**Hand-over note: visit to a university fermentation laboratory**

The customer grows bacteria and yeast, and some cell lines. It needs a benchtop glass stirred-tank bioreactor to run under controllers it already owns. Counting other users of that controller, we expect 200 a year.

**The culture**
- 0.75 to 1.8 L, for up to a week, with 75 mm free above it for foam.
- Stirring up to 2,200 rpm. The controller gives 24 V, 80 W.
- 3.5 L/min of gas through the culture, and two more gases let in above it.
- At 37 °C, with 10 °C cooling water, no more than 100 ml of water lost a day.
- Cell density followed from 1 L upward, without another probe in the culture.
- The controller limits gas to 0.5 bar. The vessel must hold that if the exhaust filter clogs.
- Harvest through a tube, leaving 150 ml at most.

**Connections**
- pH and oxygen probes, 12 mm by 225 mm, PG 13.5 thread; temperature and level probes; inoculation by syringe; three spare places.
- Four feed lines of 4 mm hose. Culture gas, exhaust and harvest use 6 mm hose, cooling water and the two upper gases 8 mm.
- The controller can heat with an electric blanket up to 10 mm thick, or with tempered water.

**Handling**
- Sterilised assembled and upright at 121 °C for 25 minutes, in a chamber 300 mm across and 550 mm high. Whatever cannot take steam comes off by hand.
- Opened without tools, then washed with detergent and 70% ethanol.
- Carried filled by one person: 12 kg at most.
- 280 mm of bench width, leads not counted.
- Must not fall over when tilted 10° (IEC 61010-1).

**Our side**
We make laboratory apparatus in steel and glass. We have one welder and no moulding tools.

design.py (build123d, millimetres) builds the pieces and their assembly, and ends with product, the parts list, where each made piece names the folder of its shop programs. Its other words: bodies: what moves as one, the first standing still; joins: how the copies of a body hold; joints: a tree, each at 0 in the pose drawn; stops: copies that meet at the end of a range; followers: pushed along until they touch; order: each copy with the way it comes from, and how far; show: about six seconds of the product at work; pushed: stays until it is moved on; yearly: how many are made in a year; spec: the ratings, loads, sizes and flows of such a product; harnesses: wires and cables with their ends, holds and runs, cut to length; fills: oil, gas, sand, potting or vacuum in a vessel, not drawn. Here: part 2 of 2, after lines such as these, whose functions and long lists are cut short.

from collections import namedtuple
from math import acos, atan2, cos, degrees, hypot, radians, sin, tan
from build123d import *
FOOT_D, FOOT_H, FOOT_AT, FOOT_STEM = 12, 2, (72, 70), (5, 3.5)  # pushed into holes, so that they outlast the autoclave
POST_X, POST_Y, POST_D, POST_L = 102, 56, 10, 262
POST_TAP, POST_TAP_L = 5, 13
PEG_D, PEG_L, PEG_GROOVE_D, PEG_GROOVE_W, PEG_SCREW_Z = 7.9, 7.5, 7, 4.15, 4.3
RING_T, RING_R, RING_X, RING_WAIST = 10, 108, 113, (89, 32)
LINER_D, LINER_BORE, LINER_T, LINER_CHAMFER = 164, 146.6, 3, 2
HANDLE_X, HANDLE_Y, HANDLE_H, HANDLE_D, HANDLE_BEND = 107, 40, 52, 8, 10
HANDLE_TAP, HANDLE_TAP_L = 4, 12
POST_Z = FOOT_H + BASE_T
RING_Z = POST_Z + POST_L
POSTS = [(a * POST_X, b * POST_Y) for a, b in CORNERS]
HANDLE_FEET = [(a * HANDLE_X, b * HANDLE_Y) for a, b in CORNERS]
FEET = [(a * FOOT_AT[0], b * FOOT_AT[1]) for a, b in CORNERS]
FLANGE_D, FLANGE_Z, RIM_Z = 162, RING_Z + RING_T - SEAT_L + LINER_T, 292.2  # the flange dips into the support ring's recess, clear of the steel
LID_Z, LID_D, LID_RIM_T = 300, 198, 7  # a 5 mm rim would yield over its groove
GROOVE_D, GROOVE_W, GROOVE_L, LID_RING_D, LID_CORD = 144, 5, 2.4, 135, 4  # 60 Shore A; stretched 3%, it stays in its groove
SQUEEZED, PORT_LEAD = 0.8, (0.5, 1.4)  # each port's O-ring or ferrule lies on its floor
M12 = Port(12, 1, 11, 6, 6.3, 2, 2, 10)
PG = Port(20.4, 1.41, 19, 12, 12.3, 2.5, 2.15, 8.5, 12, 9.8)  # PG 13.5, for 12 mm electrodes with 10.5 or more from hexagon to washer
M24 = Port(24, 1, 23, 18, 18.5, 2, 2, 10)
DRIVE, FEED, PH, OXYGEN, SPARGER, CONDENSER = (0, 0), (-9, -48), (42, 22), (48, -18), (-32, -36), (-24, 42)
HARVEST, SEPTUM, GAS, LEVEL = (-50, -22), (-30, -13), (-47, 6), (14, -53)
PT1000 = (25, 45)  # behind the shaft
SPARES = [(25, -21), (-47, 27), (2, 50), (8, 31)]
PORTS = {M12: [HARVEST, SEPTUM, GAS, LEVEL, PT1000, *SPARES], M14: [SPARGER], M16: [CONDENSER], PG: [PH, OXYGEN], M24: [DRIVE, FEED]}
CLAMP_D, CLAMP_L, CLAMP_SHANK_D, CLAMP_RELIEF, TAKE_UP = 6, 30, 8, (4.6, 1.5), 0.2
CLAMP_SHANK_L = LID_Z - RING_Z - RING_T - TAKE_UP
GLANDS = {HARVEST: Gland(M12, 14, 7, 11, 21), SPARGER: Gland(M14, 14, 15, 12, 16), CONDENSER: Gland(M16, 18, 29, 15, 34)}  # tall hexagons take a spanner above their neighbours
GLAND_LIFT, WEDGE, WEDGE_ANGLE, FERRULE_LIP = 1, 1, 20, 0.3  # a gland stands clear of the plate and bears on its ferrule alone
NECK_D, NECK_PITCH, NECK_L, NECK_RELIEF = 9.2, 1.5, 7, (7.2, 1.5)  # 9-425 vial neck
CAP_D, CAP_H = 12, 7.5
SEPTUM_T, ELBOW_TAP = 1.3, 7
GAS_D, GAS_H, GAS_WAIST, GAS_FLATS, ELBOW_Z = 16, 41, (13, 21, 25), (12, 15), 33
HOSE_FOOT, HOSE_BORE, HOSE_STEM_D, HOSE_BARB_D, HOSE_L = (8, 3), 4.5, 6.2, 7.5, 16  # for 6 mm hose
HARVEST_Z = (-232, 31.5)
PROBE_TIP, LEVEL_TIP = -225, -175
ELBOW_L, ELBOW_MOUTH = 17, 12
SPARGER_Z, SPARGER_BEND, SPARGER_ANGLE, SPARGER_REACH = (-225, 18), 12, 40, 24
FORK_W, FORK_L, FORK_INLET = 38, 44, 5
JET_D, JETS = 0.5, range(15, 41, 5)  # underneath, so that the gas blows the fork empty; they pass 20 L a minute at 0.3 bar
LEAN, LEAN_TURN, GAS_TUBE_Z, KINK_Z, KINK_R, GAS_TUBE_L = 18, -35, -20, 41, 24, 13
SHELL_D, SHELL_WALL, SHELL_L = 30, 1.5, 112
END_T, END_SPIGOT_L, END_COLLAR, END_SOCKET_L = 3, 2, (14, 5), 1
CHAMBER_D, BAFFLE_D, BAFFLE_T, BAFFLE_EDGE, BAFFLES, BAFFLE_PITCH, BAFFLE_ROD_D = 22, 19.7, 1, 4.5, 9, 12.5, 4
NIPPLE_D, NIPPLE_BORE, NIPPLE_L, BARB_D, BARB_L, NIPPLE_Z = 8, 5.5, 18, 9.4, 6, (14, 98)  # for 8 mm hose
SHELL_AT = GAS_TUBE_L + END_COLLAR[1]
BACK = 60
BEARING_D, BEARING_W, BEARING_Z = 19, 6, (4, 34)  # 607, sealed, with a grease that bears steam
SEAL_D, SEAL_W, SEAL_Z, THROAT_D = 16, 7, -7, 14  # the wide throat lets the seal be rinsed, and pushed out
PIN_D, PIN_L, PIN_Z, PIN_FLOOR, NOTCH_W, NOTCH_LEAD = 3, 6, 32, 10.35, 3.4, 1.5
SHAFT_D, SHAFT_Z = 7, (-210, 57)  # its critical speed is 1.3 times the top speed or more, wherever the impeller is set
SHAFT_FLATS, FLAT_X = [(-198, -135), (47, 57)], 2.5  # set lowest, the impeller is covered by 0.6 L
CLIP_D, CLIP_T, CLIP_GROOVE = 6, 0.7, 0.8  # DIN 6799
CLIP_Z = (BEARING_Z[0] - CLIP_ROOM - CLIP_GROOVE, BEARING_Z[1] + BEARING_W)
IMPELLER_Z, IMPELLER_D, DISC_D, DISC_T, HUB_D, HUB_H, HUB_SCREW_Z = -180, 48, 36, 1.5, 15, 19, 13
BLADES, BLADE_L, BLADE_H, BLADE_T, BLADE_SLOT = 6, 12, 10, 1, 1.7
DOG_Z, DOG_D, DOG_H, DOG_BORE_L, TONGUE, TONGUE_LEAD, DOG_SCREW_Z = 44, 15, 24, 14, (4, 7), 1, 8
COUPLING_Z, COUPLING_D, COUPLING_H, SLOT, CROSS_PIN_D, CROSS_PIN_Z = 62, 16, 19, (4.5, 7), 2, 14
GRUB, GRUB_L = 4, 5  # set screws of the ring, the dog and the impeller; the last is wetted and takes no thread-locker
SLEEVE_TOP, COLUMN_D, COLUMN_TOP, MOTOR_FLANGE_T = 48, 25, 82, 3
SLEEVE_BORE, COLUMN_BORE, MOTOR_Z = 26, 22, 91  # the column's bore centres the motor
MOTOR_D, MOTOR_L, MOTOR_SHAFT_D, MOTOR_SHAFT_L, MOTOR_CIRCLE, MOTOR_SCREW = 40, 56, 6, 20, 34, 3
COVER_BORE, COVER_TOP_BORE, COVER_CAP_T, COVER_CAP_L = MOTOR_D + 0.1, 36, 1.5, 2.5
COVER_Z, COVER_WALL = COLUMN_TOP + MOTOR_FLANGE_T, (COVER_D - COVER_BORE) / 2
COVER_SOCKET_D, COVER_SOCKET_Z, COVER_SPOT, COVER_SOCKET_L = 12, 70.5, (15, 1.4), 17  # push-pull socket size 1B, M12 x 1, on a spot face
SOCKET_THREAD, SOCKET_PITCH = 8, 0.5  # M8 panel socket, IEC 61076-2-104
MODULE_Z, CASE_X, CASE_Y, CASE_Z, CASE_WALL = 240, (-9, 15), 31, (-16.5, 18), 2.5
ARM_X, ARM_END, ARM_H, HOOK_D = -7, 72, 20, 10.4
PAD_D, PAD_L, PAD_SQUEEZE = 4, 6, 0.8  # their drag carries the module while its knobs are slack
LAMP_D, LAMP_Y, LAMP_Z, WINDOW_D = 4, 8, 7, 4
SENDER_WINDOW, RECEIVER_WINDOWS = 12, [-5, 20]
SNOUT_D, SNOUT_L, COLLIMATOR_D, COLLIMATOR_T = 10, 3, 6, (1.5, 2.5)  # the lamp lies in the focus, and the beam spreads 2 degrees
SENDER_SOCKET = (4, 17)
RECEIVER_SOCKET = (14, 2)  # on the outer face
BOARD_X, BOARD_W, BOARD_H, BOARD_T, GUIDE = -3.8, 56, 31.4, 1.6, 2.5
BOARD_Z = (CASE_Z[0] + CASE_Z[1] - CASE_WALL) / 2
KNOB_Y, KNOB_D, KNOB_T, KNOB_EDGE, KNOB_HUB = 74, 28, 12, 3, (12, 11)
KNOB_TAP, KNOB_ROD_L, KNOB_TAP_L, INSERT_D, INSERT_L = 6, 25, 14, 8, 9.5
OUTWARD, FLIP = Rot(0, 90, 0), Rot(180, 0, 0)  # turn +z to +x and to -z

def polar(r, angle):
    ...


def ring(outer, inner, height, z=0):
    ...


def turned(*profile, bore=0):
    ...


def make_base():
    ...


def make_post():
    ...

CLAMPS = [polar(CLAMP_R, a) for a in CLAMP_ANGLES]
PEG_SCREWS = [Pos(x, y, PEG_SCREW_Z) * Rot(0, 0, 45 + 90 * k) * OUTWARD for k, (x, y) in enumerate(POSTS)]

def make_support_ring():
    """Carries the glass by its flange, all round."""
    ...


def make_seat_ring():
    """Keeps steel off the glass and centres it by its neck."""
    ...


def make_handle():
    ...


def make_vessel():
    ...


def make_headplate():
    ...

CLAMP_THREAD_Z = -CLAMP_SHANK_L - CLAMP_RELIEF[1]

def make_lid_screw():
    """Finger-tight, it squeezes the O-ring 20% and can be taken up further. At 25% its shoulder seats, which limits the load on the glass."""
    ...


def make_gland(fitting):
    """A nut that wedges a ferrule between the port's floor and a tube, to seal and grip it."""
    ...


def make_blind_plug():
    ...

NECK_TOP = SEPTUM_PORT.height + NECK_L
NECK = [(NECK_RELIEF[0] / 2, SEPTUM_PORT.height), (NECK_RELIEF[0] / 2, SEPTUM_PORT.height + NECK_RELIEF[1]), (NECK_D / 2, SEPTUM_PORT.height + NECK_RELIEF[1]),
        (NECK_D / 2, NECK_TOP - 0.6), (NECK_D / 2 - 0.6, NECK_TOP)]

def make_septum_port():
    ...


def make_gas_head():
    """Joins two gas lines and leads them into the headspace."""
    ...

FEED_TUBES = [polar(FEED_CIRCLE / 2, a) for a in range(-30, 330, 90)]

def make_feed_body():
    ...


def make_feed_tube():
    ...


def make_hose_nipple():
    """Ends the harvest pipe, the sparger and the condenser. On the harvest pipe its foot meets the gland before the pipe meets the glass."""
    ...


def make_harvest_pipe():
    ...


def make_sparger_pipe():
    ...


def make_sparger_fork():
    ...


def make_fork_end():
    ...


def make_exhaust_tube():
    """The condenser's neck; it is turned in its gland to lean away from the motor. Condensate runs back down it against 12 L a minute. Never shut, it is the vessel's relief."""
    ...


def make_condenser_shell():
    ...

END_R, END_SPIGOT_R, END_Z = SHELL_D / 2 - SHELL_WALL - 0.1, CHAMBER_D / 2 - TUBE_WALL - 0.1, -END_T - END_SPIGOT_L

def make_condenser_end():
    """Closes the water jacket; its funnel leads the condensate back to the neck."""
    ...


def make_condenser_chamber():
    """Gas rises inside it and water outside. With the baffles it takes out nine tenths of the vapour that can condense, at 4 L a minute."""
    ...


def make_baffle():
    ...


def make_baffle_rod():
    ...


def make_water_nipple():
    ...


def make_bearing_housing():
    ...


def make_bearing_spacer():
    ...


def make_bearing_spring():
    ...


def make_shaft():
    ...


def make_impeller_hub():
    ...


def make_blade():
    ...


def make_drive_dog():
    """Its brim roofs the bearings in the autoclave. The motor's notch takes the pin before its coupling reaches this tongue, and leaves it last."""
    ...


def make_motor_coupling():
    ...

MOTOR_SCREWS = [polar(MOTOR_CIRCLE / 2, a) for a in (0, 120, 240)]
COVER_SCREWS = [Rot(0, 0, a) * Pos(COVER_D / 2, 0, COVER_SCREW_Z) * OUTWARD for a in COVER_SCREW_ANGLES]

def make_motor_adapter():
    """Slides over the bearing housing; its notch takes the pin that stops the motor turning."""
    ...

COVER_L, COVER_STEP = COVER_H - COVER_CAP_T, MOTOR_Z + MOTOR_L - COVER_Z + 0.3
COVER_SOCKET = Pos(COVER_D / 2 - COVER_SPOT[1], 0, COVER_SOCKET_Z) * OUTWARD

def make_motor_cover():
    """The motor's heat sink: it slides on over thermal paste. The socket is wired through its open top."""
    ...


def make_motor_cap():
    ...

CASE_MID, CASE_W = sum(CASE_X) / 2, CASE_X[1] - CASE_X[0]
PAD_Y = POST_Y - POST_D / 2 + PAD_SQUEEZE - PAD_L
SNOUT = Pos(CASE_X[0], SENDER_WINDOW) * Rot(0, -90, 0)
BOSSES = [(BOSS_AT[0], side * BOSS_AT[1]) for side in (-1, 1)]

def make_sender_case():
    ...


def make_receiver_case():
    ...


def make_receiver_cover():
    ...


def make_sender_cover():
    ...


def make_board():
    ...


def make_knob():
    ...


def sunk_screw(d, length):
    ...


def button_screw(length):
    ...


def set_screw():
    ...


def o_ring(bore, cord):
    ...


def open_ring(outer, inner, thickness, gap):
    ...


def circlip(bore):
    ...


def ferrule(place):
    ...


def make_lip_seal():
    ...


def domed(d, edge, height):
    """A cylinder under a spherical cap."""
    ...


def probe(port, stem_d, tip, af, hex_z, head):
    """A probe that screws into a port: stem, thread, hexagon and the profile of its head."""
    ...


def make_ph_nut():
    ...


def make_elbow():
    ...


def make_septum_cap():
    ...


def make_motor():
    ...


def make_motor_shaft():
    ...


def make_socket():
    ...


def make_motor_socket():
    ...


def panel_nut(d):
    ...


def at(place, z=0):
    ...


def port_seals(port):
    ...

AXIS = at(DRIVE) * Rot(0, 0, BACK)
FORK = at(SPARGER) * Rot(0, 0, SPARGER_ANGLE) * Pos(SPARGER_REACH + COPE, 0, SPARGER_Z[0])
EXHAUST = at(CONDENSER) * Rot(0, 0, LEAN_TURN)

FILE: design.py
JACKET = EXHAUST * Pos(0, 0, KINK_Z) * Rot(0, -LEAN, 0) * Rot(0, 0, BACK - LEAN_TURN) * Pos(0, 0, SHELL_AT)
SENDER, RECEIVER = Pos(-POST_X, 0, MODULE_Z) * Rot(0, 0, 180), Pos(POST_X, 0, MODULE_Z)
BOARD = Plane((BOARD_X, 0, BOARD_Z), x_dir=(0, 1, 0), z_dir=(1, 0, 0)).location
HOOKS = [module * Rot(90 * side, 0, 0) for module in (SENDER, RECEIVER) for side in (-1, 1)]
OUTLETS = [at(HARVEST, HARVEST_Z[1]), at(SPARGER, SPARGER_Z[1]), JACKET * Pos(0, 0, SHELL_L + END_COLLAR[1] - END_SOCKET_L)]
MOTOR_SOCKET = AXIS * Pos(0, 0, COVER_Z) * COVER_SOCKET
MOTOR_NUT_X = ((COVER_TOP_BORE / 2) ** 2 - (COVER_SOCKET_D + 2) ** 2 / 3) ** 0.5  # its corners bear on the cover's bore
SOCKETS = [SENDER * Pos(*SENDER_SOCKET, CASE_Z[0] - CASE_WALL) * FLIP, RECEIVER * Pos(CASE_X[1], *RECEIVER_SOCKET) * OUTWARD]
GRUB_Z = (IMPELLER_Z + HUB_SCREW_Z, DOG_Z + DOG_SCREW_Z)
CAP_Z = NECK_TOP + SQUEEZED * SEPTUM_T + 1 - CAP_H

if __name__ == "__main__":
    post, handle, lid_screw, blind_plug = make_post(), make_handle(), make_lid_screw(), make_blind_plug()
    condenser_end, board, knob = make_condenser_end(), make_board(), make_knob()
    light_pipe = turned((LAMP_D / 2, -15), (LAMP_D / 2, 0), (2.4, 0), (1.4, 1))
    assembly = Compound(children=[
        Pos(0, 0, FOOT_H) * make_base(),  # Base-1
        *[Pos(*p, FOOT_H) * turned((FOOT_D / 2 - 0.8, -FOOT_H), (FOOT_D / 2, 0), (FOOT_STEM[0] / 2 + 0.2, 0), (FOOT_STEM[0] / 2 + 0.2, FOOT_STEM[1])) for p in FEET],  # Foot
        *[Pos(*p, POST_Z) * post for p in POSTS],  # Post
        *[Pos(*p, FOOT_H) * FLIP * sunk_screw(POST_TAP, 16) for p in POSTS],  # Post screw
        Pos(0, 0, RING_Z) * make_support_ring(),  # Support ring-1
        *[Pos(0, 0, RING_Z) * p * Pos(0, 0, PEG_GROOVE_D / 2 + GRUB_L) * set_screw() for p in PEG_SCREWS],  # Ring set screw
        *[Pos(x, 0, RING_Z + RING_T) * handle for x in (-HANDLE_X, HANDLE_X)],  # Handle
        *[Pos(*p, RING_Z) * FLIP * sunk_screw(HANDLE_TAP, 20) for p in HANDLE_FEET],  # Handle screw
        Pos(0, 0, FLANGE_Z - LINER_T) * make_seat_ring(),  # Seat ring-1
        make_vessel(),  # Vessel-1
        at(DRIVE) * make_headplate(),  # Headplate-1
        Pos(0, 0, RIM_Z + SQUEEZED * LID_CORD / 2) * o_ring(GROOVE_D - GROOVE_W - 1, LID_CORD),  # Lid O-ring-1
        *[at(p) * lid_screw for p in CLAMPS],  # Lid screw
        *port_seals(M12),  # O-ring M12
        *port_seals(PG),  # O-ring PG
        *port_seals(M24),  # O-ring M24
        *[at(p) * blind_plug for p in SPARES],  # Blind plug
        ferrule(HARVEST),  # Ferrule 6-1
        at(HARVEST, GLAND_LIFT) * make_gland(GLANDS[HARVEST]),  # Gland 6-1
        at(HARVEST) * make_harvest_pipe(),  # Harvest pipe-1
        ferrule(SPARGER),  # Ferrule 8-1
        at(SPARGER, GLAND_LIFT) * make_gland(GLANDS[SPARGER]),  # Gland 8-1
        at(SPARGER) * Rot(0, 0, SPARGER_ANGLE) * make_sparger_pipe(),  # Sparger pipe-1
        FORK * make_sparger_fork(),  # Sparger fork-1
        *[FORK * Pos(FORK_L, side * FORK_W / 2) * OUTWARD * make_fork_end() for side in (-1, 1)],  # Fork end
        ferrule(CONDENSER),  # Ferrule 10-1
        at(CONDENSER, GLAND_LIFT) * make_gland(GLANDS[CONDENSER]),  # Gland 10-1
        EXHAUST * make_exhaust_tube(),  # Exhaust tube-1
        JACKET * make_condenser_chamber(),  # Condenser chamber-1
        JACKET * make_baffle_rod(),  # Baffle rod-1
        *[JACKET * Pos(0, 0, k * BAFFLE_PITCH - END_Z) * Rot(0, 0, 180 * k) * make_baffle() for k in range(BAFFLES)],  # Baffle
        JACKET * make_condenser_shell(),  # Condenser shell-1
        *[JACKET * p * condenser_end for p in (FLIP, Pos(0, 0, SHELL_L))],  # Condenser end
        *[JACKET * Pos(SHELL_D / 2 - SHELL_WALL - 1, 0, z) * OUTWARD * make_water_nipple() for z in NIPPLE_Z],  # Water nipple
        *[p * make_hose_nipple() for p in OUTLETS],  # Hose nipple
        at(FEED) * make_feed_body(),  # Feed body-1
        *[at(FEED) * Pos(p) * make_feed_tube() for p in FEED_TUBES],  # Feed tube
        at(SEPTUM) * make_septum_port(),  # Septum port-1
        at(SEPTUM, NECK_TOP + SQUEEZED * SEPTUM_T - SEPTUM_T) * turned((NECK_D / 2, 0), (NECK_D / 2, SEPTUM_T)),  # Septum-1
        at(SEPTUM, CAP_Z) * make_septum_cap(),  # Septum cap-1
        at(GAS) * make_gas_head(),  # Gas head-1
        *[at(GAS, ELBOW_Z) * Rot(0, 90 * side, 0) * Pos(0, 0, GAS_FLATS[0] / 2) * make_elbow() for side in (-1, 1)],  # Gas elbow
        at(PH) * turned((3, PROBE_TIP), (6, PROBE_TIP + 3), (6, 16), (6.5, 16), (6.5, 19), (4, 20), (4, 26), (1.5, 27), (1.5, 30)),  # pH electrode-1
        at(PH) * make_ph_nut(),  # pH electrode nut-1
        at(OXYGEN) * probe(PG, 12, PROBE_TIP, 19, (2, 10), [(7.5, 2), (7.5, 43), (6.5, 44), (4, 44), (4, 54), (2.5, 57)]),  # Oxygen probe-1
        at(LEVEL) * probe(M12, 4, LEVEL_TIP, 14, (0, 12), [(5.5, 0), (5.5, 26), (7, 27), (7, 45), (7.5, 46), (7.5, 63), (8.5, 65), (8.5, 80), (7.5, 81)]),  # Level probe-1
        at(PT1000) * probe(M12, 4, PROBE_TIP, 14, (0, 12), [(5.5, 0), (5.5, 30), (4, 30), (4, 40)]),  # Temperature probe-1
        AXIS * make_bearing_housing(),  # Bearing housing-1
        AXIS * Pos(PIN_FLOOR, 0, PIN_Z) * OUTWARD * turned((PIN_D / 2, 0), (PIN_D / 2, PIN_L)),  # Locating pin-1
        AXIS * Pos(0, 0, SEAL_Z) * make_lip_seal(),  # Lip seal-1
        AXIS * circlip(SEAL_D),  # Seal circlip-1
        *[AXIS * Pos(0, 0, z) * ring(BEARING_D, 11, BEARING_W) for z in BEARING_Z],  # Bearing outer ring
        *[AXIS * Pos(0, 0, z) * ring(10.8, SHAFT_D, BEARING_W) for z in BEARING_Z],  # Bearing inner ring
        AXIS * Pos(0, 0, BEARING_Z[0] + BEARING_W) * make_bearing_spring(),  # Bearing spring-1
        AXIS * Pos(0, 0, BEARING_Z[0] + BEARING_W) * make_bearing_spacer(),  # Bearing spacer-1
        AXIS * circlip(BEARING_D),  # Bearing circlip-1
        AXIS * make_shaft(),  # Shaft-1
        *[AXIS * Pos(0, 0, z + (CLIP_GROOVE - CLIP_T) / 2) * open_ring(12, CLIP_D, CLIP_T, 5.1) for z in CLIP_Z],  # Shaft clip
        AXIS * Pos(0, 0, IMPELLER_Z) * make_impeller_hub(),  # Impeller hub-1
        *[AXIS * Pos(0, 0, IMPELLER_Z) * Rot(0, 0, (k + 0.5) * 360 / BLADES) * Rot(90, 0, 0) * Pos(0, 0, -BLADE_T / 2) * make_blade() for k in range(BLADES)],  # Blade
        AXIS * Pos(0, 0, DOG_Z) * make_drive_dog(),  # Drive dog-1
        AXIS * Pos(0, 0, COUPLING_Z) * make_motor_coupling(),  # Motor coupling-1
        AXIS * Pos(-COUPLING_D / 2, 0, COUPLING_Z + CROSS_PIN_Z) * OUTWARD * ring(CROSS_PIN_D, 1.2, COUPLING_D),  # Cross pin-1
        *[AXIS * Pos(FLAT_X + GRUB_L, 0, z) * OUTWARD * set_screw() for z in GRUB_Z],  # Set screw
        AXIS * make_motor_adapter(),  # Motor adapter-1
        AXIS * Pos(0, 0, MOTOR_Z) * make_motor(),  # Motor-1
        AXIS * Pos(0, 0, MOTOR_Z) * make_motor_shaft(),  # Motor shaft-1
        *[AXIS * Pos(*p, COLUMN_TOP) * FLIP * button_screw(14) for p in MOTOR_SCREWS],  # Motor screw
        AXIS * Pos(0, 0, COVER_Z) * make_motor_cover(),  # Motor cover-1
        *[AXIS * Pos(0, 0, COVER_Z) * p * button_screw(5) for p in COVER_SCREWS],  # Cover screw
        MOTOR_SOCKET * make_motor_socket(),  # Motor socket-1
        AXIS * Pos(MOTOR_NUT_X, 0, COVER_Z + COVER_SOCKET_Z) * OUTWARD * Rot(180, 0, 30) * panel_nut(COVER_SOCKET_D),  # Motor socket nut-1
        AXIS * Pos(0, 0, COVER_Z + COVER_L) * make_motor_cap(),  # Motor cap-1
        SOCKETS[0] * make_socket(),  # Sender socket-1
        SOCKETS[1] * make_socket(),  # Receiver socket-1
        *[p * Rot(180, 0, 30) * Pos(0, 0, CASE_WALL) * panel_nut(SOCKET_THREAD) for p in SOCKETS],  # Socket nut
        SENDER * make_sender_case(),  # Sender case-1
        SENDER * make_sender_cover(),  # Sender cover-1
        SENDER * BOARD * board,  # Sender board-1
        SENDER * Pos(CASE_X[1], -LAMP_Y, LAMP_Z) * OUTWARD * light_pipe,  # Yellow light pipe-1
        SENDER * Pos(CASE_X[1], LAMP_Y, LAMP_Z) * OUTWARD * light_pipe,  # Green light pipe-1
        RECEIVER * make_receiver_case(),  # Receiver case-1
        RECEIVER * make_receiver_cover(),  # Receiver cover-1
        RECEIVER * BOARD * board,  # Receiver board-1
        SENDER * SNOUT * domed(COLLIMATOR_D, *COLLIMATOR_T),  # Collimator-1
        *[RECEIVER * Pos(CASE_X[0], y) * OUTWARD * turned((WINDOW_D / 2, 0), (WINDOW_D / 2, CASE_WALL)) for y in RECEIVER_WINDOWS],  # Lens
        *[m * Pos(*p, CASE_Z[0] - CASE_WALL) * FLIP * turned((0.2, -8), (1.1, -6.3), (1.1, 0), (2.1, 0), (2.1, 1), (1.4, 1.8)) for m in (SENDER, RECEIVER) for p in BOSSES],  # Case screw
        *[p * Pos(0, 0, PAD_Y) * domed(PAD_D + 0.2, PAD_L - 1.5, PAD_L) for p in HOOKS],  # Fork pad
        *[p * Pos(0, 0, ARM_END) * ring(INSERT_D, KNOB_TAP, INSERT_L, -INSERT_L) for p in HOOKS],  # Insert
        *[p * Pos(0, 0, POST_Y + POST_D / 2 + KNOB_ROD_L) * turned((KNOB_TAP / 2, -KNOB_ROD_L), (KNOB_TAP / 2, 0)) for p in HOOKS],  # Knob rod
        *[p * Pos(0, 0, KNOB_Y) * knob for p in HOOKS],  # Knob
    ])

# ---- Product

UP, DOWN = (0, 0, 1), (0, 0, -1)
STEEL, WET = "stainless steel 304", "stainless steel 316L"


def copies(name, count, first=1):
    return [f"{name}-{k}" for k in range(first, first + count)]


def way(place, local=UP):
    """A direction of a placed piece, in the product's frame."""
    return tuple((place * Pos(local)).position - place.position)


def spot(place, *local):
    return tuple((place * Pos(*local)).position)


def put(names, side=UP, travel=40):
    return {"put": [names] if isinstance(names, str) else names, "from": side, "travel": travel}


def group(name, first, *steps):
    return {"group": name, "steps": [{"put": [first] if isinstance(first, str) else first}, *steps]}


def thread(d, pitch, start, end, male=True):
    return {"male": male, "d": d, "pitch": pitch, "from": start, "to": end}


def upright(d, pitch, z0, z1, male=True, place=(0, 0)):
    return thread(d, pitch, (*place, z0), (*place, z1), male)


def screws_into(port):
    return [upright(port.d, port.pitch, -port.relief, -port.length)]


def made(name, material, finish="polished stainless steel", **more):
    return {name: {"folder": name.lower().replace(" ", "_"), "material": material, "finish": finish, **more}}


def bought(name, what, material=None, finish=None, **more):
    return {name: {"bought": what, **({"material": material} if material else {}), **({"finish": finish} if finish else {}), **more}}


def seal(name, bore, cord):
    return bought(name, f"ORING {bore:g}x{cord:g}", "silicone", "light grey rubber")


PH_ELECTRODE = "pH electrode 12 x 225, PG13.5, steam sterilisable"
# At top speed the impeller takes about 0.16 N m among the probes; the motor then loses 5 W, and its cover stands 25 K over the room.
# Driver, supply, fuse and current limit are in the separate controller, as are the heating blanket and the limit on gas pressure
MOTOR = "brushless motor 40 x 56, 24 V 80 W, 0.28 N m peak and 0.22 N m lasting at 2200 rpm, with Hall sensors and cross-drilled shaft"
PIECES = [
    made("Base", STEEL, "brushed stainless steel"), made("Post", STEEL), made("Handle", STEEL),
    made("Support ring", STEEL, threads=[upright(CLAMP_D, 1, 0, RING_T, False, p) for p in CLAMPS]),
    made("Vessel", "borosilicate glass 3.3", "clear"), made("Seat ring", "PTFE", "white plastic"),
    made("Headplate", WET, threads=[upright(port.d, port.pitch, 0, -port.tap, False, p) for port in PORTS for p in PORTS[port]]),
    made("Lid screw", STEEL, threads=[upright(CLAMP_D, 1, CLAMP_THREAD_Z, -CLAMP_L)]),
    made("Blind plug", WET, threads=screws_into(M12)), *[made(f"Gland {gland.port.tube}", WET, threads=screws_into(gland.port)) for gland in GLANDS.values()],
    made("Septum port", WET, threads=[*screws_into(M12), upright(NECK_D, NECK_PITCH, NECK[2][1], NECK_TOP)]),
    made("Gas head", WET, threads=screws_into(M12)), made("Feed body", WET, threads=screws_into(M24)), made("Bearing housing", WET, threads=screws_into(M24)),
    *[made(name, WET) for name in ("Harvest pipe", "Sparger pipe", "Sparger fork", "Fork end", "Exhaust tube", "Condenser shell", "Condenser end", "Condenser chamber", "Baffle", "Baffle rod",
                                   "Water nipple", "Hose nipple", "Feed tube", "Shaft", "Impeller hub", "Blade")],
    made("Bearing spring", STEEL), made("Bearing spacer", STEEL), made("Drive dog", STEEL), made("Motor adapter", STEEL), made("Motor coupling", "acetal (POM)", "black plastic"),
    *[made(name, "aluminium 6061-T6", "#2a2a2c paint") for name in ("Motor cover", "Knob")], made("Motor cap", "acetal (POM)", "#2a2a2c plastic"),
    *[made(f"{module} {part}", "PA12", "#85868c plastic") for module in ("Sender", "Receiver") for part in ("case", "cover")],
    *[made(f"{module} board", "FR4", "green") for module in ("Sender", "Receiver")],
    bought("Foot", "push-in foot 12 x 2, ribbed stem for a 5 mm hole", "silicone", "black rubber"),
    *[bought(name, size, STEEL, "stainless steel") for name, size in (
        ("Post screw", "ISO10642 M5x16"), ("Handle screw", "ISO10642 M4x20"), ("Ring set screw", "ISO4026 M4x5"), ("Motor screw", "ISO7380 M3x14"), ("Cover screw", "ISO7380 M3x5"),
        ("Case screw", "TAPPING 2.2x8"), ("Knob rod", "ROD M6x25"), ("Locating pin", "grooved pin ISO 8745 3 x 6"), ("Cross pin", "spring pin ISO 8752 2 x 16"), ("Shaft clip", "DIN6799 6"))],
    bought("Set screw", "ISO4026 M4x5", WET, "stainless steel"),
    bought("Insert", "heat-set insert M6 x 9.5, knurled, for an 8 mm hole", "brass", "brass", threads=[upright(KNOB_TAP, 1, 0, -INSERT_L, False)]),
    bought("Fork pad", "domed push-in bumper for a 4 mm hole", "silicone", "black rubber"),
    *[bought(f"Bearing {side} ring", "BEARING 607", "stainless steel 440C") for side in ("outer", "inner")],
    *[bought(f"{name} circlip", f"internal snap ring SB {d}", "stainless spring steel 301", "stainless steel", flexible=True) for name, d in (("Seal", SEAL_D), ("Bearing", BEARING_D))],
    bought("Lip seal", "pressure shaft seal 7 x 16 x 7, FKM with two PTFE-faced lips, runs dry to 3 bar", "rubber FKM", "black rubber"),
    *[bought(f"Ferrule {gland.port.tube}", f"ferrule for {gland.port.tube} mm tube", "ETFE", "white plastic") for gland in GLANDS.values()],
    seal("Lid O-ring", LID_RING_D, LID_CORD),
    *[seal(f"O-ring {name}", port.tube - 0.5, port.cord) for name, port in (("M12", M12), ("PG", PG), ("M24", M24))],
    bought("Septum", "septum 9 mm, silicone", "silicone", "white rubber"),
    bought("Septum cap", "open-top screw cap 9-425", "PP", "black plastic", threads=[upright(NECK_D, NECK_PITCH, 0, CAP_H - 2, False)]),
    bought("Gas elbow", "push-in swivel elbow, 8 mm hose, M7 with sealing ring", WET, "polished stainless steel", grams=14, threads=[upright(ELBOW_TAP, 1, 0, -5)]),
    bought("pH electrode", PH_ELECTRODE, "borosilicate glass 3.3", "#8c8c8c paint", grams=55),
    bought("Level probe", "insulated conductivity level probe 4 x 175, M12x1, with plug head", WET, "#d8d8d8 paint", grams=70, threads=screws_into(M12)),
    bought("Temperature probe", "Pt1000 probe 4 x 225, M12x1, with plug head", WET, "polished stainless steel", grams=55, threads=screws_into(M12)),
    bought("pH electrode nut", PH_ELECTRODE, "PPS-GF40", "#7d3020 plastic", grams=6, threads=screws_into(PG)),
    bought("Oxygen probe", "oxygen probe 12 x 225, PG13.5, steam sterilisable", WET, "polished stainless steel", grams=160, threads=screws_into(PG)),
    bought("Motor", MOTOR, "steel", "stainless steel", grams=390, threads=[upright(MOTOR_SCREW, 0.5, 0, 6, False, p) for p in MOTOR_SCREWS]),
    bought("Motor shaft", MOTOR, "steel", "stainless steel"),
    # No lead fits another's socket
    *[bought(f"{name} socket", f"M8 panel socket, {pins} pins", "brass", "nickel", grams=6, threads=[upright(SOCKET_THREAD, SOCKET_PITCH, 0, -6)]) for name, pins in (("Sender", 3), ("Receiver", 4))],
    bought("Motor socket", "push-pull panel socket size 1B, 8 pins, 5 A", "brass", "nickel", grams=9, threads=[upright(COVER_SOCKET_D, 1, 0, -9)]),
    bought("Motor socket nut", "panel nut M12x1", "brass", "nickel", threads=[upright(COVER_SOCKET_D, 1, 0, 2.5, False)]),
    bought("Socket nut", "panel nut M8x0.5", "brass", "nickel", threads=[upright(SOCKET_THREAD, SOCKET_PITCH, 0, 2.5, False)]),
    bought("Yellow light pipe", "light pipe 4 x 15, yellow", "PC", "#f2ee9a plastic"), bought("Green light pipe", "light pipe 4 x 15, green", "PC", "#9af0dc plastic"),
    bought("Lens", "infrared lens 4 x 2.5, flat, stops daylight", "PC", "black plastic"), bought("Collimator", "plano-convex lens 6 x 2.5, focal length 6", "glass", "clear"),
]

BEARINGS = [[f"Bearing outer ring-{k}", f"Bearing inner ring-{k}"] for k in (1, 2)]
CIRCLIP_SET = ["Seal circlip-1", "Bearing circlip-1"]
FEED_SET = ["Feed body-1", *copies("Feed tube", 4)]
SPARGER_SET = ["Sparger pipe-1", "Sparger fork-1", *copies("Fork end", 2), "Hose nipple-2"]
BAFFLE_SET = ["Baffle rod-1", *copies("Baffle", BAFFLES)]
EXHAUST_SET = ["Exhaust tube-1", "Condenser chamber-1", *copies("Condenser end", 2), *BAFFLE_SET, "Hose nipple-3"]
JACKET_SET = ["Condenser shell-1", *copies("Water nipple", 2)]
FERRULES = ["Ferrule 6-1", "Ferrule 8-1", "Ferrule 10-1"]
PORT_SEALS = [*copies("O-ring M12", len(PORTS[M12]) - 1), *copies("O-ring PG", 2), *copies("O-ring M24", 2), *FERRULES]
MODULES = {
    "sender": ["Sender case-1", "Sender cover-1", "Sender board-1", "Yellow light pipe-1", "Green light pipe-1", "Collimator-1", "Sender socket-1", "Socket nut-1", *copies("Case screw", 2), *copies("Insert", 2), *copies("Fork pad", 2)],
    "receiver": ["Receiver case-1", "Receiver cover-1", "Receiver board-1", *copies("Lens", 2), "Receiver socket-1", "Socket nut-2", *copies("Case screw", 2, 3), *copies("Insert", 2, 3), *copies("Fork pad", 2, 3)]}
HOOK_POSTS = ["Post-3", "Post-2", "Post-1", "Post-4"]
CLAMP_OUT = 360 * (CLAMP_L - CLAMP_SHANK_L + 1)
PROBE_OUT, CAP_OUT, GLAND_OUT, KNOB_OUT = 360 * 8, 360 * 4, 360 * 9, 360 * 12
HARVEST_LOW = GLAND_LIFT + M12.pitch + GLANDS[HARVEST].height - HARVEST_Z[1]  # the nipple rests on the slack gland, and the pipe ends 2 off the glass
MODULE_TOP = RING_Z - MODULE_Z - ARM_H / 2
MODULE_LOW = {"sender": POST_Z - spot(SOCKETS[0], 0, 0, 15)[2], "receiver": POST_Z - MODULE_Z - CASE_Z[0] + CASE_WALL + 1.8}
REAR = way(AXIS, (1, 0, 0))


def screw_joint(name, on, place, pitch, turn, **more):
    return {"name": name, "type": "screw", "on": on, "moves": name, "at": spot(place, 0, 0, 0), "axis": way(place), "pitch": pitch, "range": [0, turn], **more}


def slide(name, on, place, travel, **more):
    return {"name": name, "type": "slide", "on": on, "moves": name, "at": spot(place, 0, 0, 0), "axis": UP, "range": travel, **more}


def module_steps(name, k, *inside):
    """Builds one turbidity module and clamps it to its posts."""
    case, hooks = name.capitalize(), (k, k + 1)
    return [group(name, f"{case} case-1", *[put(f"{part}-{n}", way(HOOKS[n - 1])) for n in hooks for part in ("Fork pad", "Insert")], *inside, put(copies("Case screw", 2, k), DOWN)),
            {"put": [f"@{name}"], "path": [(0, 0, MODULE_TOP), way(HOOKS[k], (40, 0, 0))]},
            *[step for n in hooks for step in (group(f"knob {n}", f"Knob-{n}", put(f"Knob rod-{n}", way(HOOKS[n - 1], DOWN))), put(f"@knob {n}", way(HOOKS[n - 1])))]]


def sealed(fitting, o_ring, travel=40):
    """Puts an O-ring on a fitting's spigot, and screws that into its port."""
    return [group(fitting, fitting, put(o_ring, DOWN, travel)), put(f"@{fitting}", UP, travel)]


def harness(name, after, unit, place, tail, length, *wires):
    """The leads between a unit and the solder cups of its socket. Each wire: net, the socket's pin, size, amps."""
    cups = {str(pin): spot(place, *polar(0.5 + len(wires) / 4, 360 * k / len(wires)), -tail) for k, (_, pin, _, _) in enumerate(wires)}
    socket = {"on": f"{name} socket-1", "by": "solder", "at": spot(place, 0, 0, -tail), "out": way(place, DOWN), "pins": cups}
    return {"name": f"{name} leads", "after": after, "ends": {"unit": unit, "socket": socket}, "runs": [["unit", length, "socket"]],
            "wires": [[net, f"unit.{k}", f"socket.{pin}", size, amps] for k, (net, pin, size, amps) in enumerate(wires, 1)]}


def act(name, joint, start, end, grip, place, hold, by, *curve):
    return {"act": name, "joint": joint, "from": start, "to": end, "grip": grip, "at": place, "hold": hold, "by": by, "curve": curve, "source": "worked"}


EXHAUST_MOUTH = spot(OUTLETS[2], 0, 0, HOSE_L - 2)
SPEC = {
    # The mass is that of a fully fitted vessel. Motor and side modules come off for the autoclave, and see room heat only
    "volts": 24, "watts": 80, "rpm": 2200, "bar": 0.5, "range_c": [4, 121], "meets": ["water", "ethanol", "autoclave"], "size": [None, None, 490], "grams": 9800,
    "mates": [["Headplate-1", "PG13.5 port"], ["Headplate-1", "electrode 12 hole"], ["pH electrode-1", "electrode 12"], ["Septum port-1", "9-425 neck"]],
    "wetted": ["Vessel-1", "Headplate-1", "Lid O-ring-1", *PORT_SEALS, "Blind plug-1", "Shaft-1", "Impeller hub-1", "Blade-1", "Set screw-1", "Lip seal-1", "Bearing housing-1", *SPARGER_SET, *EXHAUST_SET,
               "Harvest pipe-1", "Hose nipple-1", *FEED_SET, "Septum port-1", "Septum-1", "Gas head-1", "pH electrode-1", "Oxygen probe-1", "Level probe-1", "Temperature probe-1"],
    "loads": [{"in": "Vessel-1", "bar": 0.5}, {"joint": "stirrer", "newton_metres": 0.28}, *[{"on": name, "newtons": 60, "way": UP} for name in copies("Handle", 2)]],
    "work": [{"drive": "rotor", "by": "motor", "out": "stirrer", "travel": 360, "newtons": 160, "rated": 280}],
    "flows": [{"of": "air", "bar": 0.5, "in": spot(OUTLETS[1], 0, 0, HOSE_L - 2), "out": EXHAUST_MOUTH, "bore": JET_D},
              {"of": "air", "bar": 0.5, "in": spot(at(GAS), -GAS_FLATS[0] / 2 - ELBOW_L, 2 - ELBOW_MOUTH, ELBOW_Z), "out": EXHAUST_MOUTH, "bore": 3.5},
              {"of": "water", "bar": 1, "in": spot(JACKET, SHELL_D - 2, 0, NIPPLE_Z[0]), "out": spot(JACKET, SHELL_D - 2, 0, NIPPLE_Z[1]), "bore": 5}],
    "acts": [
        act("lift the motor off", "motor", 0, 50, "Motor cover-1", spot(AXIS, 0, 0, COVER_Z + 40), "Handle-1", [["Motor adapter-1", "Bearing housing-1"]], [0, 7], [19, 6.3], [50, 6.3]),
        act("undo a lid screw", "lid screw 2", 0, CLAMP_OUT, "Lid screw-2", spot(at(CLAMPS[1]), 0, 0, 23), "Handle-1", ["Lid O-ring-1", ["Lid screw-2", "Support ring-1"]], [0, 500], [10, 400], [290, 10], [CLAMP_OUT, 5]),
        act("lift the headplate", "lid", 0, 290, "Headplate-1", (0, 4 - LID_D / 2, LID_Z - LID_RIM_T / 2), "Handle-1", ["suction"], [0, 53], [2, 41], [290, 41]),
        act("screw the pH probe in", "pH probe", PROBE_OUT, 0, "pH electrode nut-1", spot(at(PH), 0, 0, 10), "Handle-2", ["O-ring PG-1", ["pH electrode nut-1", "Headplate-1"]], [PROBE_OUT, 30], [130, 40], [0, 1200]),
        act("screw cap", "cap", CAP_OUT, 0, "Septum cap-1", spot(at(SEPTUM), 0, 0, CAP_Z + 4), "Handle-1", [["Septum-1", "Septum port-1"]], [CAP_OUT, 5], [65, 10], [0, 150]),
        act("fitting nut", "gland", 0, 360, "Gland 6-1", spot(at(HARVEST), 0, 0, 5), "Harvest pipe-1", [["Gland 6-1", "Ferrule 6-1"]], [0, 1000], [90, 20], [360, 10]),
        act("raise the harvest pipe", "harvest", 0, 60, "Hose nipple-1", spot(OUTLETS[0], 0, 0, HOSE_L - BARB_L), "Handle-1", [["Ferrule 6-1", "Harvest pipe-1"]], [0, 3], [2, 1], [60, 1]),
        *[act(f"slacken a knob of the {name}", f"knob {k}", 0, 360, f"Knob-{k}", spot(HOOKS[k - 1], 0, 0, KNOB_Y + 17), MODULES[name][0], [[f"Knob rod-{k}", HOOK_POSTS[k - 1]]], [0, 300], [90, 10], [360, 5])
          for name, k in (("sender", 1), ("receiver", 3))],
        act("lower a module", "sender", 0, -90, "Sender case-1", spot(SENDER, CASE_MID, 0, 0), "Handle-1", [["Fork pad-1", "Post-3"], ["Fork pad-2", "Post-2"]], [0, 6], [-2, 5], [-90, 5]),
        {"act": "hose on barb", "mate": "hose 8", "from": 0, "to": 14, "grip": "Water nipple-1", "at": spot(JACKET, SHELL_D - 2, 0, NIPPLE_Z[0]), "hold": "Condenser shell-1", "by": ["hose stretch"], "curve": [[0, 0], [6, 30], [14, 22]], "source": "worked"},
        {"act": "lift", "mate": "bench", "from": 0, "to": 100, "grip": "Handle-1", "at": (-HANDLE_X, 0, RING_Z + RING_T + HANDLE_H), "by": ["weight"], "curve": [[0, 90], [100, 90]], "source": "worked"}]}

product = {
    "name": "Glass stirred-tank bioreactor, 2 L",
    "yearly": 200,
    "pieces": {name: piece for entry in PIECES for name, piece in entry.items()},
    "bodies": {
        "stand": ["Base-1"],
        "lid": ["Headplate-1", "Lid O-ring-1", *PORT_SEALS, *copies("Blind plug", len(SPARES)), "Gland 8-1", "Gland 10-1", *SPARGER_SET, *EXHAUST_SET, *JACKET_SET, *FEED_SET, "Septum port-1", "Gas head-1", *copies("Gas elbow", 2),
                "Oxygen probe-1", "Level probe-1", "Temperature probe-1", "Bearing housing-1", "Locating pin-1", "Lip seal-1", *copies("Bearing outer ring", 2), "Bearing spacer-1", *CIRCLIP_SET],
        "stirrer": ["Shaft-1", *copies("Bearing inner ring", 2), "Bearing spring-1", *copies("Shaft clip", 2), "Impeller hub-1", *copies("Blade", BLADES), "Drive dog-1", *copies("Set screw", 2)],
        "motor": ["Motor adapter-1", "Motor-1", *copies("Motor screw", 3), "Motor cover-1", *copies("Cover screw", 2), "Motor socket-1", "Motor socket nut-1", "Motor cap-1"],
        "rotor": ["Motor shaft-1", "Motor coupling-1", "Cross pin-1"],
        **{f"lid screw {k}": [f"Lid screw-{k}"] for k in (1, 2, 3)},
        "pH probe": ["pH electrode-1", "pH electrode nut-1"], "gland": ["Gland 6-1"], "harvest": ["Harvest pipe-1", "Hose nipple-1"], "cap": ["Septum cap-1", "Septum-1"],
        **MODULES, **{f"knob {k}": [f"Knob-{k}", f"Knob rod-{k}"] for k in (1, 2, 3, 4)}},
    "joins": [
        *[[name, "Base-1", "press"] for name in copies("Foot", 4)],
        # TIG, under argon; the feed tubes on the wetted side
        *[[name, "Impeller hub-1", "weld"] for name in copies("Blade", BLADES)],
        *[[name, "Feed body-1", "weld"] for name in copies("Feed tube", 4)],
        *[[name, "Sparger fork-1", "weld"] for name in ("Sparger pipe-1", *copies("Fork end", 2))],
        *[[f"Hose nipple-{k}", name, "weld"] for k, name in enumerate(("Harvest pipe-1", "Sparger pipe-1", "Condenser end-2"), 1)],
        *[[name, "Baffle rod-1", "weld"] for name in BAFFLE_SET[1:]], *[[name, "Condenser end-1", "weld"] for name in ("Baffle-1", "Exhaust tube-1")],
        *[[name, wall, "weld"] for name in copies("Condenser end", 2) for wall in ("Condenser chamber-1", "Condenser shell-1")],
        *[[name, "Condenser shell-1", "weld"] for name in copies("Water nipple", 2)],
        # A ferrule slides on freely; its gland then squeezes it shut, and it opens again when that is slackened
        ["Ferrule 8-1", "Sparger pipe-1", "crimp"], ["Ferrule 10-1", "Exhaust tube-1", "crimp"],
        ["Lid O-ring-1", "Headplate-1", "press"],  # stretched over its groove's inner wall
        ["Septum-1", "Septum cap-1", "press"], ["Motor cap-1", "Motor cover-1", "press"],
        ["Locating pin-1", "Bearing housing-1", "press"], ["Lip seal-1", "Bearing housing-1", "press"], ["Cross pin-1", "Motor shaft-1", "press"],
        *[[name, "Bearing housing-1", "snap"] for name in CIRCLIP_SET],
        *[[name, "Shaft-1", "snap"] for name in copies("Shaft clip", 2)],
        *[[name, members[0], "press"] for members in MODULES.values() for name in members if name.startswith(("Fork pad", "Insert"))],  # the inserts are melted in
        *[[name, members[0], "glue"] for members in MODULES.values() for name in members if name.startswith(("Lens", "Collimator")) or "light pipe" in name],
        # Screwed in with thread-locker
        *[[f"Knob rod-{k}", f"Knob-{k}", "glue"] for k in (1, 2, 3, 4)],
        *[[name, "Motor-1", "glue"] for name in copies("Motor screw", 3)], *[[name, "Motor adapter-1", "glue"] for name in copies("Cover screw", 2)]],

    # One fitting of each kind has its joint. The other probes, plugs and glands unscrew likewise, sparger and condenser slide and turn in slack glands,
    # the pH nut turns on its electrode, and the impeller can be set along its flat
    "joints": [
        *[screw_joint(f"lid screw {k + 1}", "stand", at(p), 1, CLAMP_OUT, comes_out=True) for k, p in enumerate(CLAMPS)],
        slide("lid", "stand", AXIS, [0, 290], comes_out=True, holds_by="hand", after={f"lid screw {k}": CLAMP_OUT for k in (1, 2, 3)}),
        slide("motor", "lid", AXIS, [0, 50], comes_out=True, lifts_off=True),
        {"name": "rotor", "type": "hinge", "on": "motor", "moves": "rotor", "at": spot(AXIS, 0, 0, MOTOR_Z), "axis": UP},
        {"name": "stirrer", "type": "hinge", "on": "lid", "moves": "stirrer", "at": spot(AXIS, 0, 0, BEARING_Z[0]), "axis": UP},
        screw_joint("pH probe", "lid", at(PH), PG.pitch, PROBE_OUT, comes_out=True),
        screw_joint("cap", "lid", at(SEPTUM), NECK_PITCH, CAP_OUT, comes_out=True),
        screw_joint("gland", "lid", at(HARVEST), M12.pitch, GLAND_OUT, comes_out=True),
        slide("harvest", "lid", at(HARVEST), [HARVEST_LOW, 280], comes_out=True, after={"gland": 360}, holds_by=["Ferrule 6-1", "Harvest pipe-1"]),
        # At its top stop a module also pulls off sideways
        *[slide(name, "stand", place, [MODULE_LOW[name], MODULE_TOP], after={f"knob {k}": 360, f"knob {k + 1}": 360}, holds_by=[f"Knob rod-{k}", HOOK_POSTS[k - 1]])
          for name, place, k in (("sender", SENDER, 1), ("receiver", RECEIVER, 3))],
        *[screw_joint(f"knob {k + 1}", list(MODULES)[k // 2], place, 1, KNOB_OUT, comes_out=True) for k, place in enumerate(HOOKS)]],
    "stops": [*[{"joint": name, "at": MODULE_TOP, "between": [MODULES[name][0], "Support ring-1"]} for name in MODULES],
              {"joint": "harvest", "at": HARVEST_LOW, "between": ["Hose nipple-1", "Gland 6-1"]},
              {"joint": "sender", "at": MODULE_LOW["sender"], "between": ["Sender socket-1", "Base-1"]},
              {"joint": "receiver", "at": MODULE_LOW["receiver"], "between": ["Case screw-3", "Base-1"]}],
    "followers": [{"joint": "stirrer", "between": ["Drive dog-1", "Motor coupling-1"], "pushed": True}],
    "harnesses": [
        harness("Motor", "Motor socket nut-1", {"on": "Motor-1", "by": "lead", "at": spot(AXIS, -12, 0, MOTOR_Z + MOTOR_L), "out": UP, "row": way(AXIS, (0, 1, 0)), "pitch": 1.4}, MOTOR_SOCKET, COVER_SOCKET_L, 45,
                ("U", 1, "AWG24 PTFE red", 2.4), ("V", 2, "AWG24 PTFE black", 2.4), ("W", 3, "AWG24 PTFE white", 2.4), ("+5V", 4, "AWG28 PTFE green", 0.02), ("GND", 5, "AWG28 PTFE blue", 0.02),
                ("HALL1", 6, "AWG28 PTFE yellow", 0.01), ("HALL2", 7, "AWG28 PTFE brown", 0.01), ("HALL3", 8, "AWG28 PTFE grey", 0.01)),
        harness("Sender", "Green light pipe-1", {"board": "Sender board-1", "ref": "J1"}, SOCKETS[0], 8, 70,
                ("+5V", 1, "AWG28 silicone red", 0.05), ("PULSE", 4, "AWG28 silicone white", 0.01), ("GND", 3, "AWG28 silicone black", 0.05)),
        harness("Receiver", "Socket nut-2", {"board": "Receiver board-1", "ref": "J1"}, SOCKETS[1], 8, 65,
                ("+5V", 1, "AWG28 silicone red", 0.01), ("STRAIGHT", 2, "AWG28 silicone white", 0.01), ("GND", 3, "AWG28 silicone black", 0.01), ("SCATTERED", 4, "AWG28 silicone yellow", 0.01))],
    "fills": [{"in": "Vessel-1", "of": "water", "litres": 2}],
    "spec": SPEC,
    "order": [
        {"put": ["Base-1"]}, put(copies("Post", 4)), put(copies("Post screw", 4), DOWN), put(copies("Foot", 4), DOWN),
        group("ring", "Support ring-1", put(copies("Handle", 2)), put(copies("Handle screw", 4), DOWN)), put("@ring"),
        *[put(f"Ring set screw-{k + 1}", way(p), 15) for k, p in enumerate(PEG_SCREWS)],
        put("Seat ring-1"), put("Vessel-1", UP, 310),
        group("lid", "Headplate-1", put(FERRULES), put("Lid O-ring-1", DOWN),
              group("gas", "Gas head-1", put("O-ring M12-2", DOWN), put("Gas elbow-1", (-1, 0, 0)), put("Gas elbow-2", (1, 0, 0))), put("@gas"),
              group("housing", "Bearing housing-1", put("O-ring M24-1", DOWN), put("Locating pin-1", REAR), put("Lip seal-1", UP, 70), put("Seal circlip-1", UP, 70),
                    group("spindle", "Shaft-1", put("Shaft clip-1", way(AXIS, (-1, 0, 0))), put(BEARINGS[0], UP, 70), put("Bearing spring-1", UP, 70), put("Bearing spacer-1", UP, 70), put(BEARINGS[1]), put("Shaft clip-2", way(AXIS, (-1, 0, 0)))),
                    put("@spindle", UP, 270),  # the flat passes the lip inside a fitting sleeve
                    put("Bearing circlip-1"), put("Drive dog-1"), put("Set screw-2", REAR)),
              put("@housing", UP, 230),
              group("impeller", "Impeller hub-1", *[put(f"Blade-{k + 1}", way(AXIS * Rot(0, 0, (k + 0.5) * 360 / BLADES), (1, 0, 0))) for k in range(BLADES)]),
              put("@impeller", DOWN, 60), put("Set screw-1", REAR, 15),
              *[step for k in range(len(SPARES)) for step in sealed(f"Blind plug-{k + 1}", f"O-ring M12-{k + 5}")], *sealed("Septum port-1", "O-ring M12-1"),
              put(["Gland 6-1", "Gland 8-1", "Gland 10-1"], UP, 60),  # each gland stays slack until its tube is in
              group("feed", "Feed body-1", put(copies("Feed tube", 4)), put("O-ring M24-2", DOWN)), put("@feed", UP, 60),
              group("sparger", "Sparger fork-1", put(copies("Fork end", 2), way(FORK, (1, 0, 0))), put("Sparger pipe-1", way(FORK, (-1, 0, 0))), put("Hose nipple-2")), put("@sparger", DOWN, 280)),
        put("@lid", UP, 290), put(copies("Lid screw", 3)),
        group("cap", "Septum cap-1", put("Septum-1", DOWN)), put("@cap"), group("harvest", "Harvest pipe-1", put("Hose nipple-1")), put("@harvest", UP, 290),
        group("condenser", "Condenser end-1", group("baffles", "Baffle rod-1", *[put(name, way(JACKET), 120) for name in BAFFLE_SET[1:]]),
              *[put(name, way(JACKET), 130) for name in ("@baffles", "Condenser chamber-1", "Condenser end-2", "Condenser shell-1", "Hose nipple-3")],
              put(copies("Water nipple", 2), way(JACKET, (1, 0, 0))), put("Exhaust tube-1", way(JACKET, DOWN))),
        put("@condenser", UP, 100),
        group("pH", ["pH electrode-1", "pH electrode nut-1"], put("O-ring PG-1", DOWN, 230)), put("@pH", UP, 300),
        *sealed("Oxygen probe-1", "O-ring PG-2", 300), *sealed("Level probe-1", "O-ring M12-3", 250), *sealed("Temperature probe-1", "O-ring M12-4", 300),
        *module_steps("sender", 1, put("Collimator-1", way(SENDER, (-1, 0, 0))), put("Sender board-1", DOWN), put(["Yellow light pipe-1", "Green light pipe-1"], way(SENDER, (1, 0, 0))),
                      group("sender cover", "Sender cover-1", put("Sender socket-1", DOWN), put("Socket nut-1")), put("@sender cover", DOWN)),
        *module_steps("receiver", 3, put(copies("Lens", 2), way(RECEIVER, (-1, 0, 0))), put("Receiver socket-1", (1, 0, 0)), {"put": ["Socket nut-2"], "path": [(-6, 0, 0), (0, 0, -40)]},
                      put("Receiver board-1", DOWN), put("Receiver cover-1", DOWN)),
        group("motor", "Motor adapter-1", group("gearmotor", ["Motor-1", "Motor shaft-1"], put("Motor coupling-1", DOWN), put("Cross pin-1", REAR)), put("@gearmotor"),
              *[{"put": [f"Motor screw-{k + 1}"], "path": [(0, 0, -16), way(AXIS, (*p, 0))]} for k, p in enumerate(MOTOR_SCREWS)],
              put("Motor cover-1", UP, 70), *[put(f"Cover screw-{k + 1}", way(AXIS * p)) for k, p in enumerate(COVER_SCREWS)],
              put("Motor socket-1", REAR), {"put": ["Motor socket nut-1"], "path": [way(AXIS, (-15, 0, 0)), (0, 0, 30)]}, put("Motor cap-1")),
        put("@motor", UP, 60)],
    "show": [{"move": {"knob 1": 360, "knob 2": 360, "knob 3": 360, "knob 4": 360}, "seconds": 0.6}, {"move": {"sender": -90, "receiver": -90}, "seconds": 1},
             {"move": {"knob 1": 0, "knob 2": 0, "knob 3": 0, "knob 4": 0}, "seconds": 0.6}, {"light": True, "seconds": 0.5}, {"move": {"rotor": 1800}, "seconds": 4, "steady": True}],
}
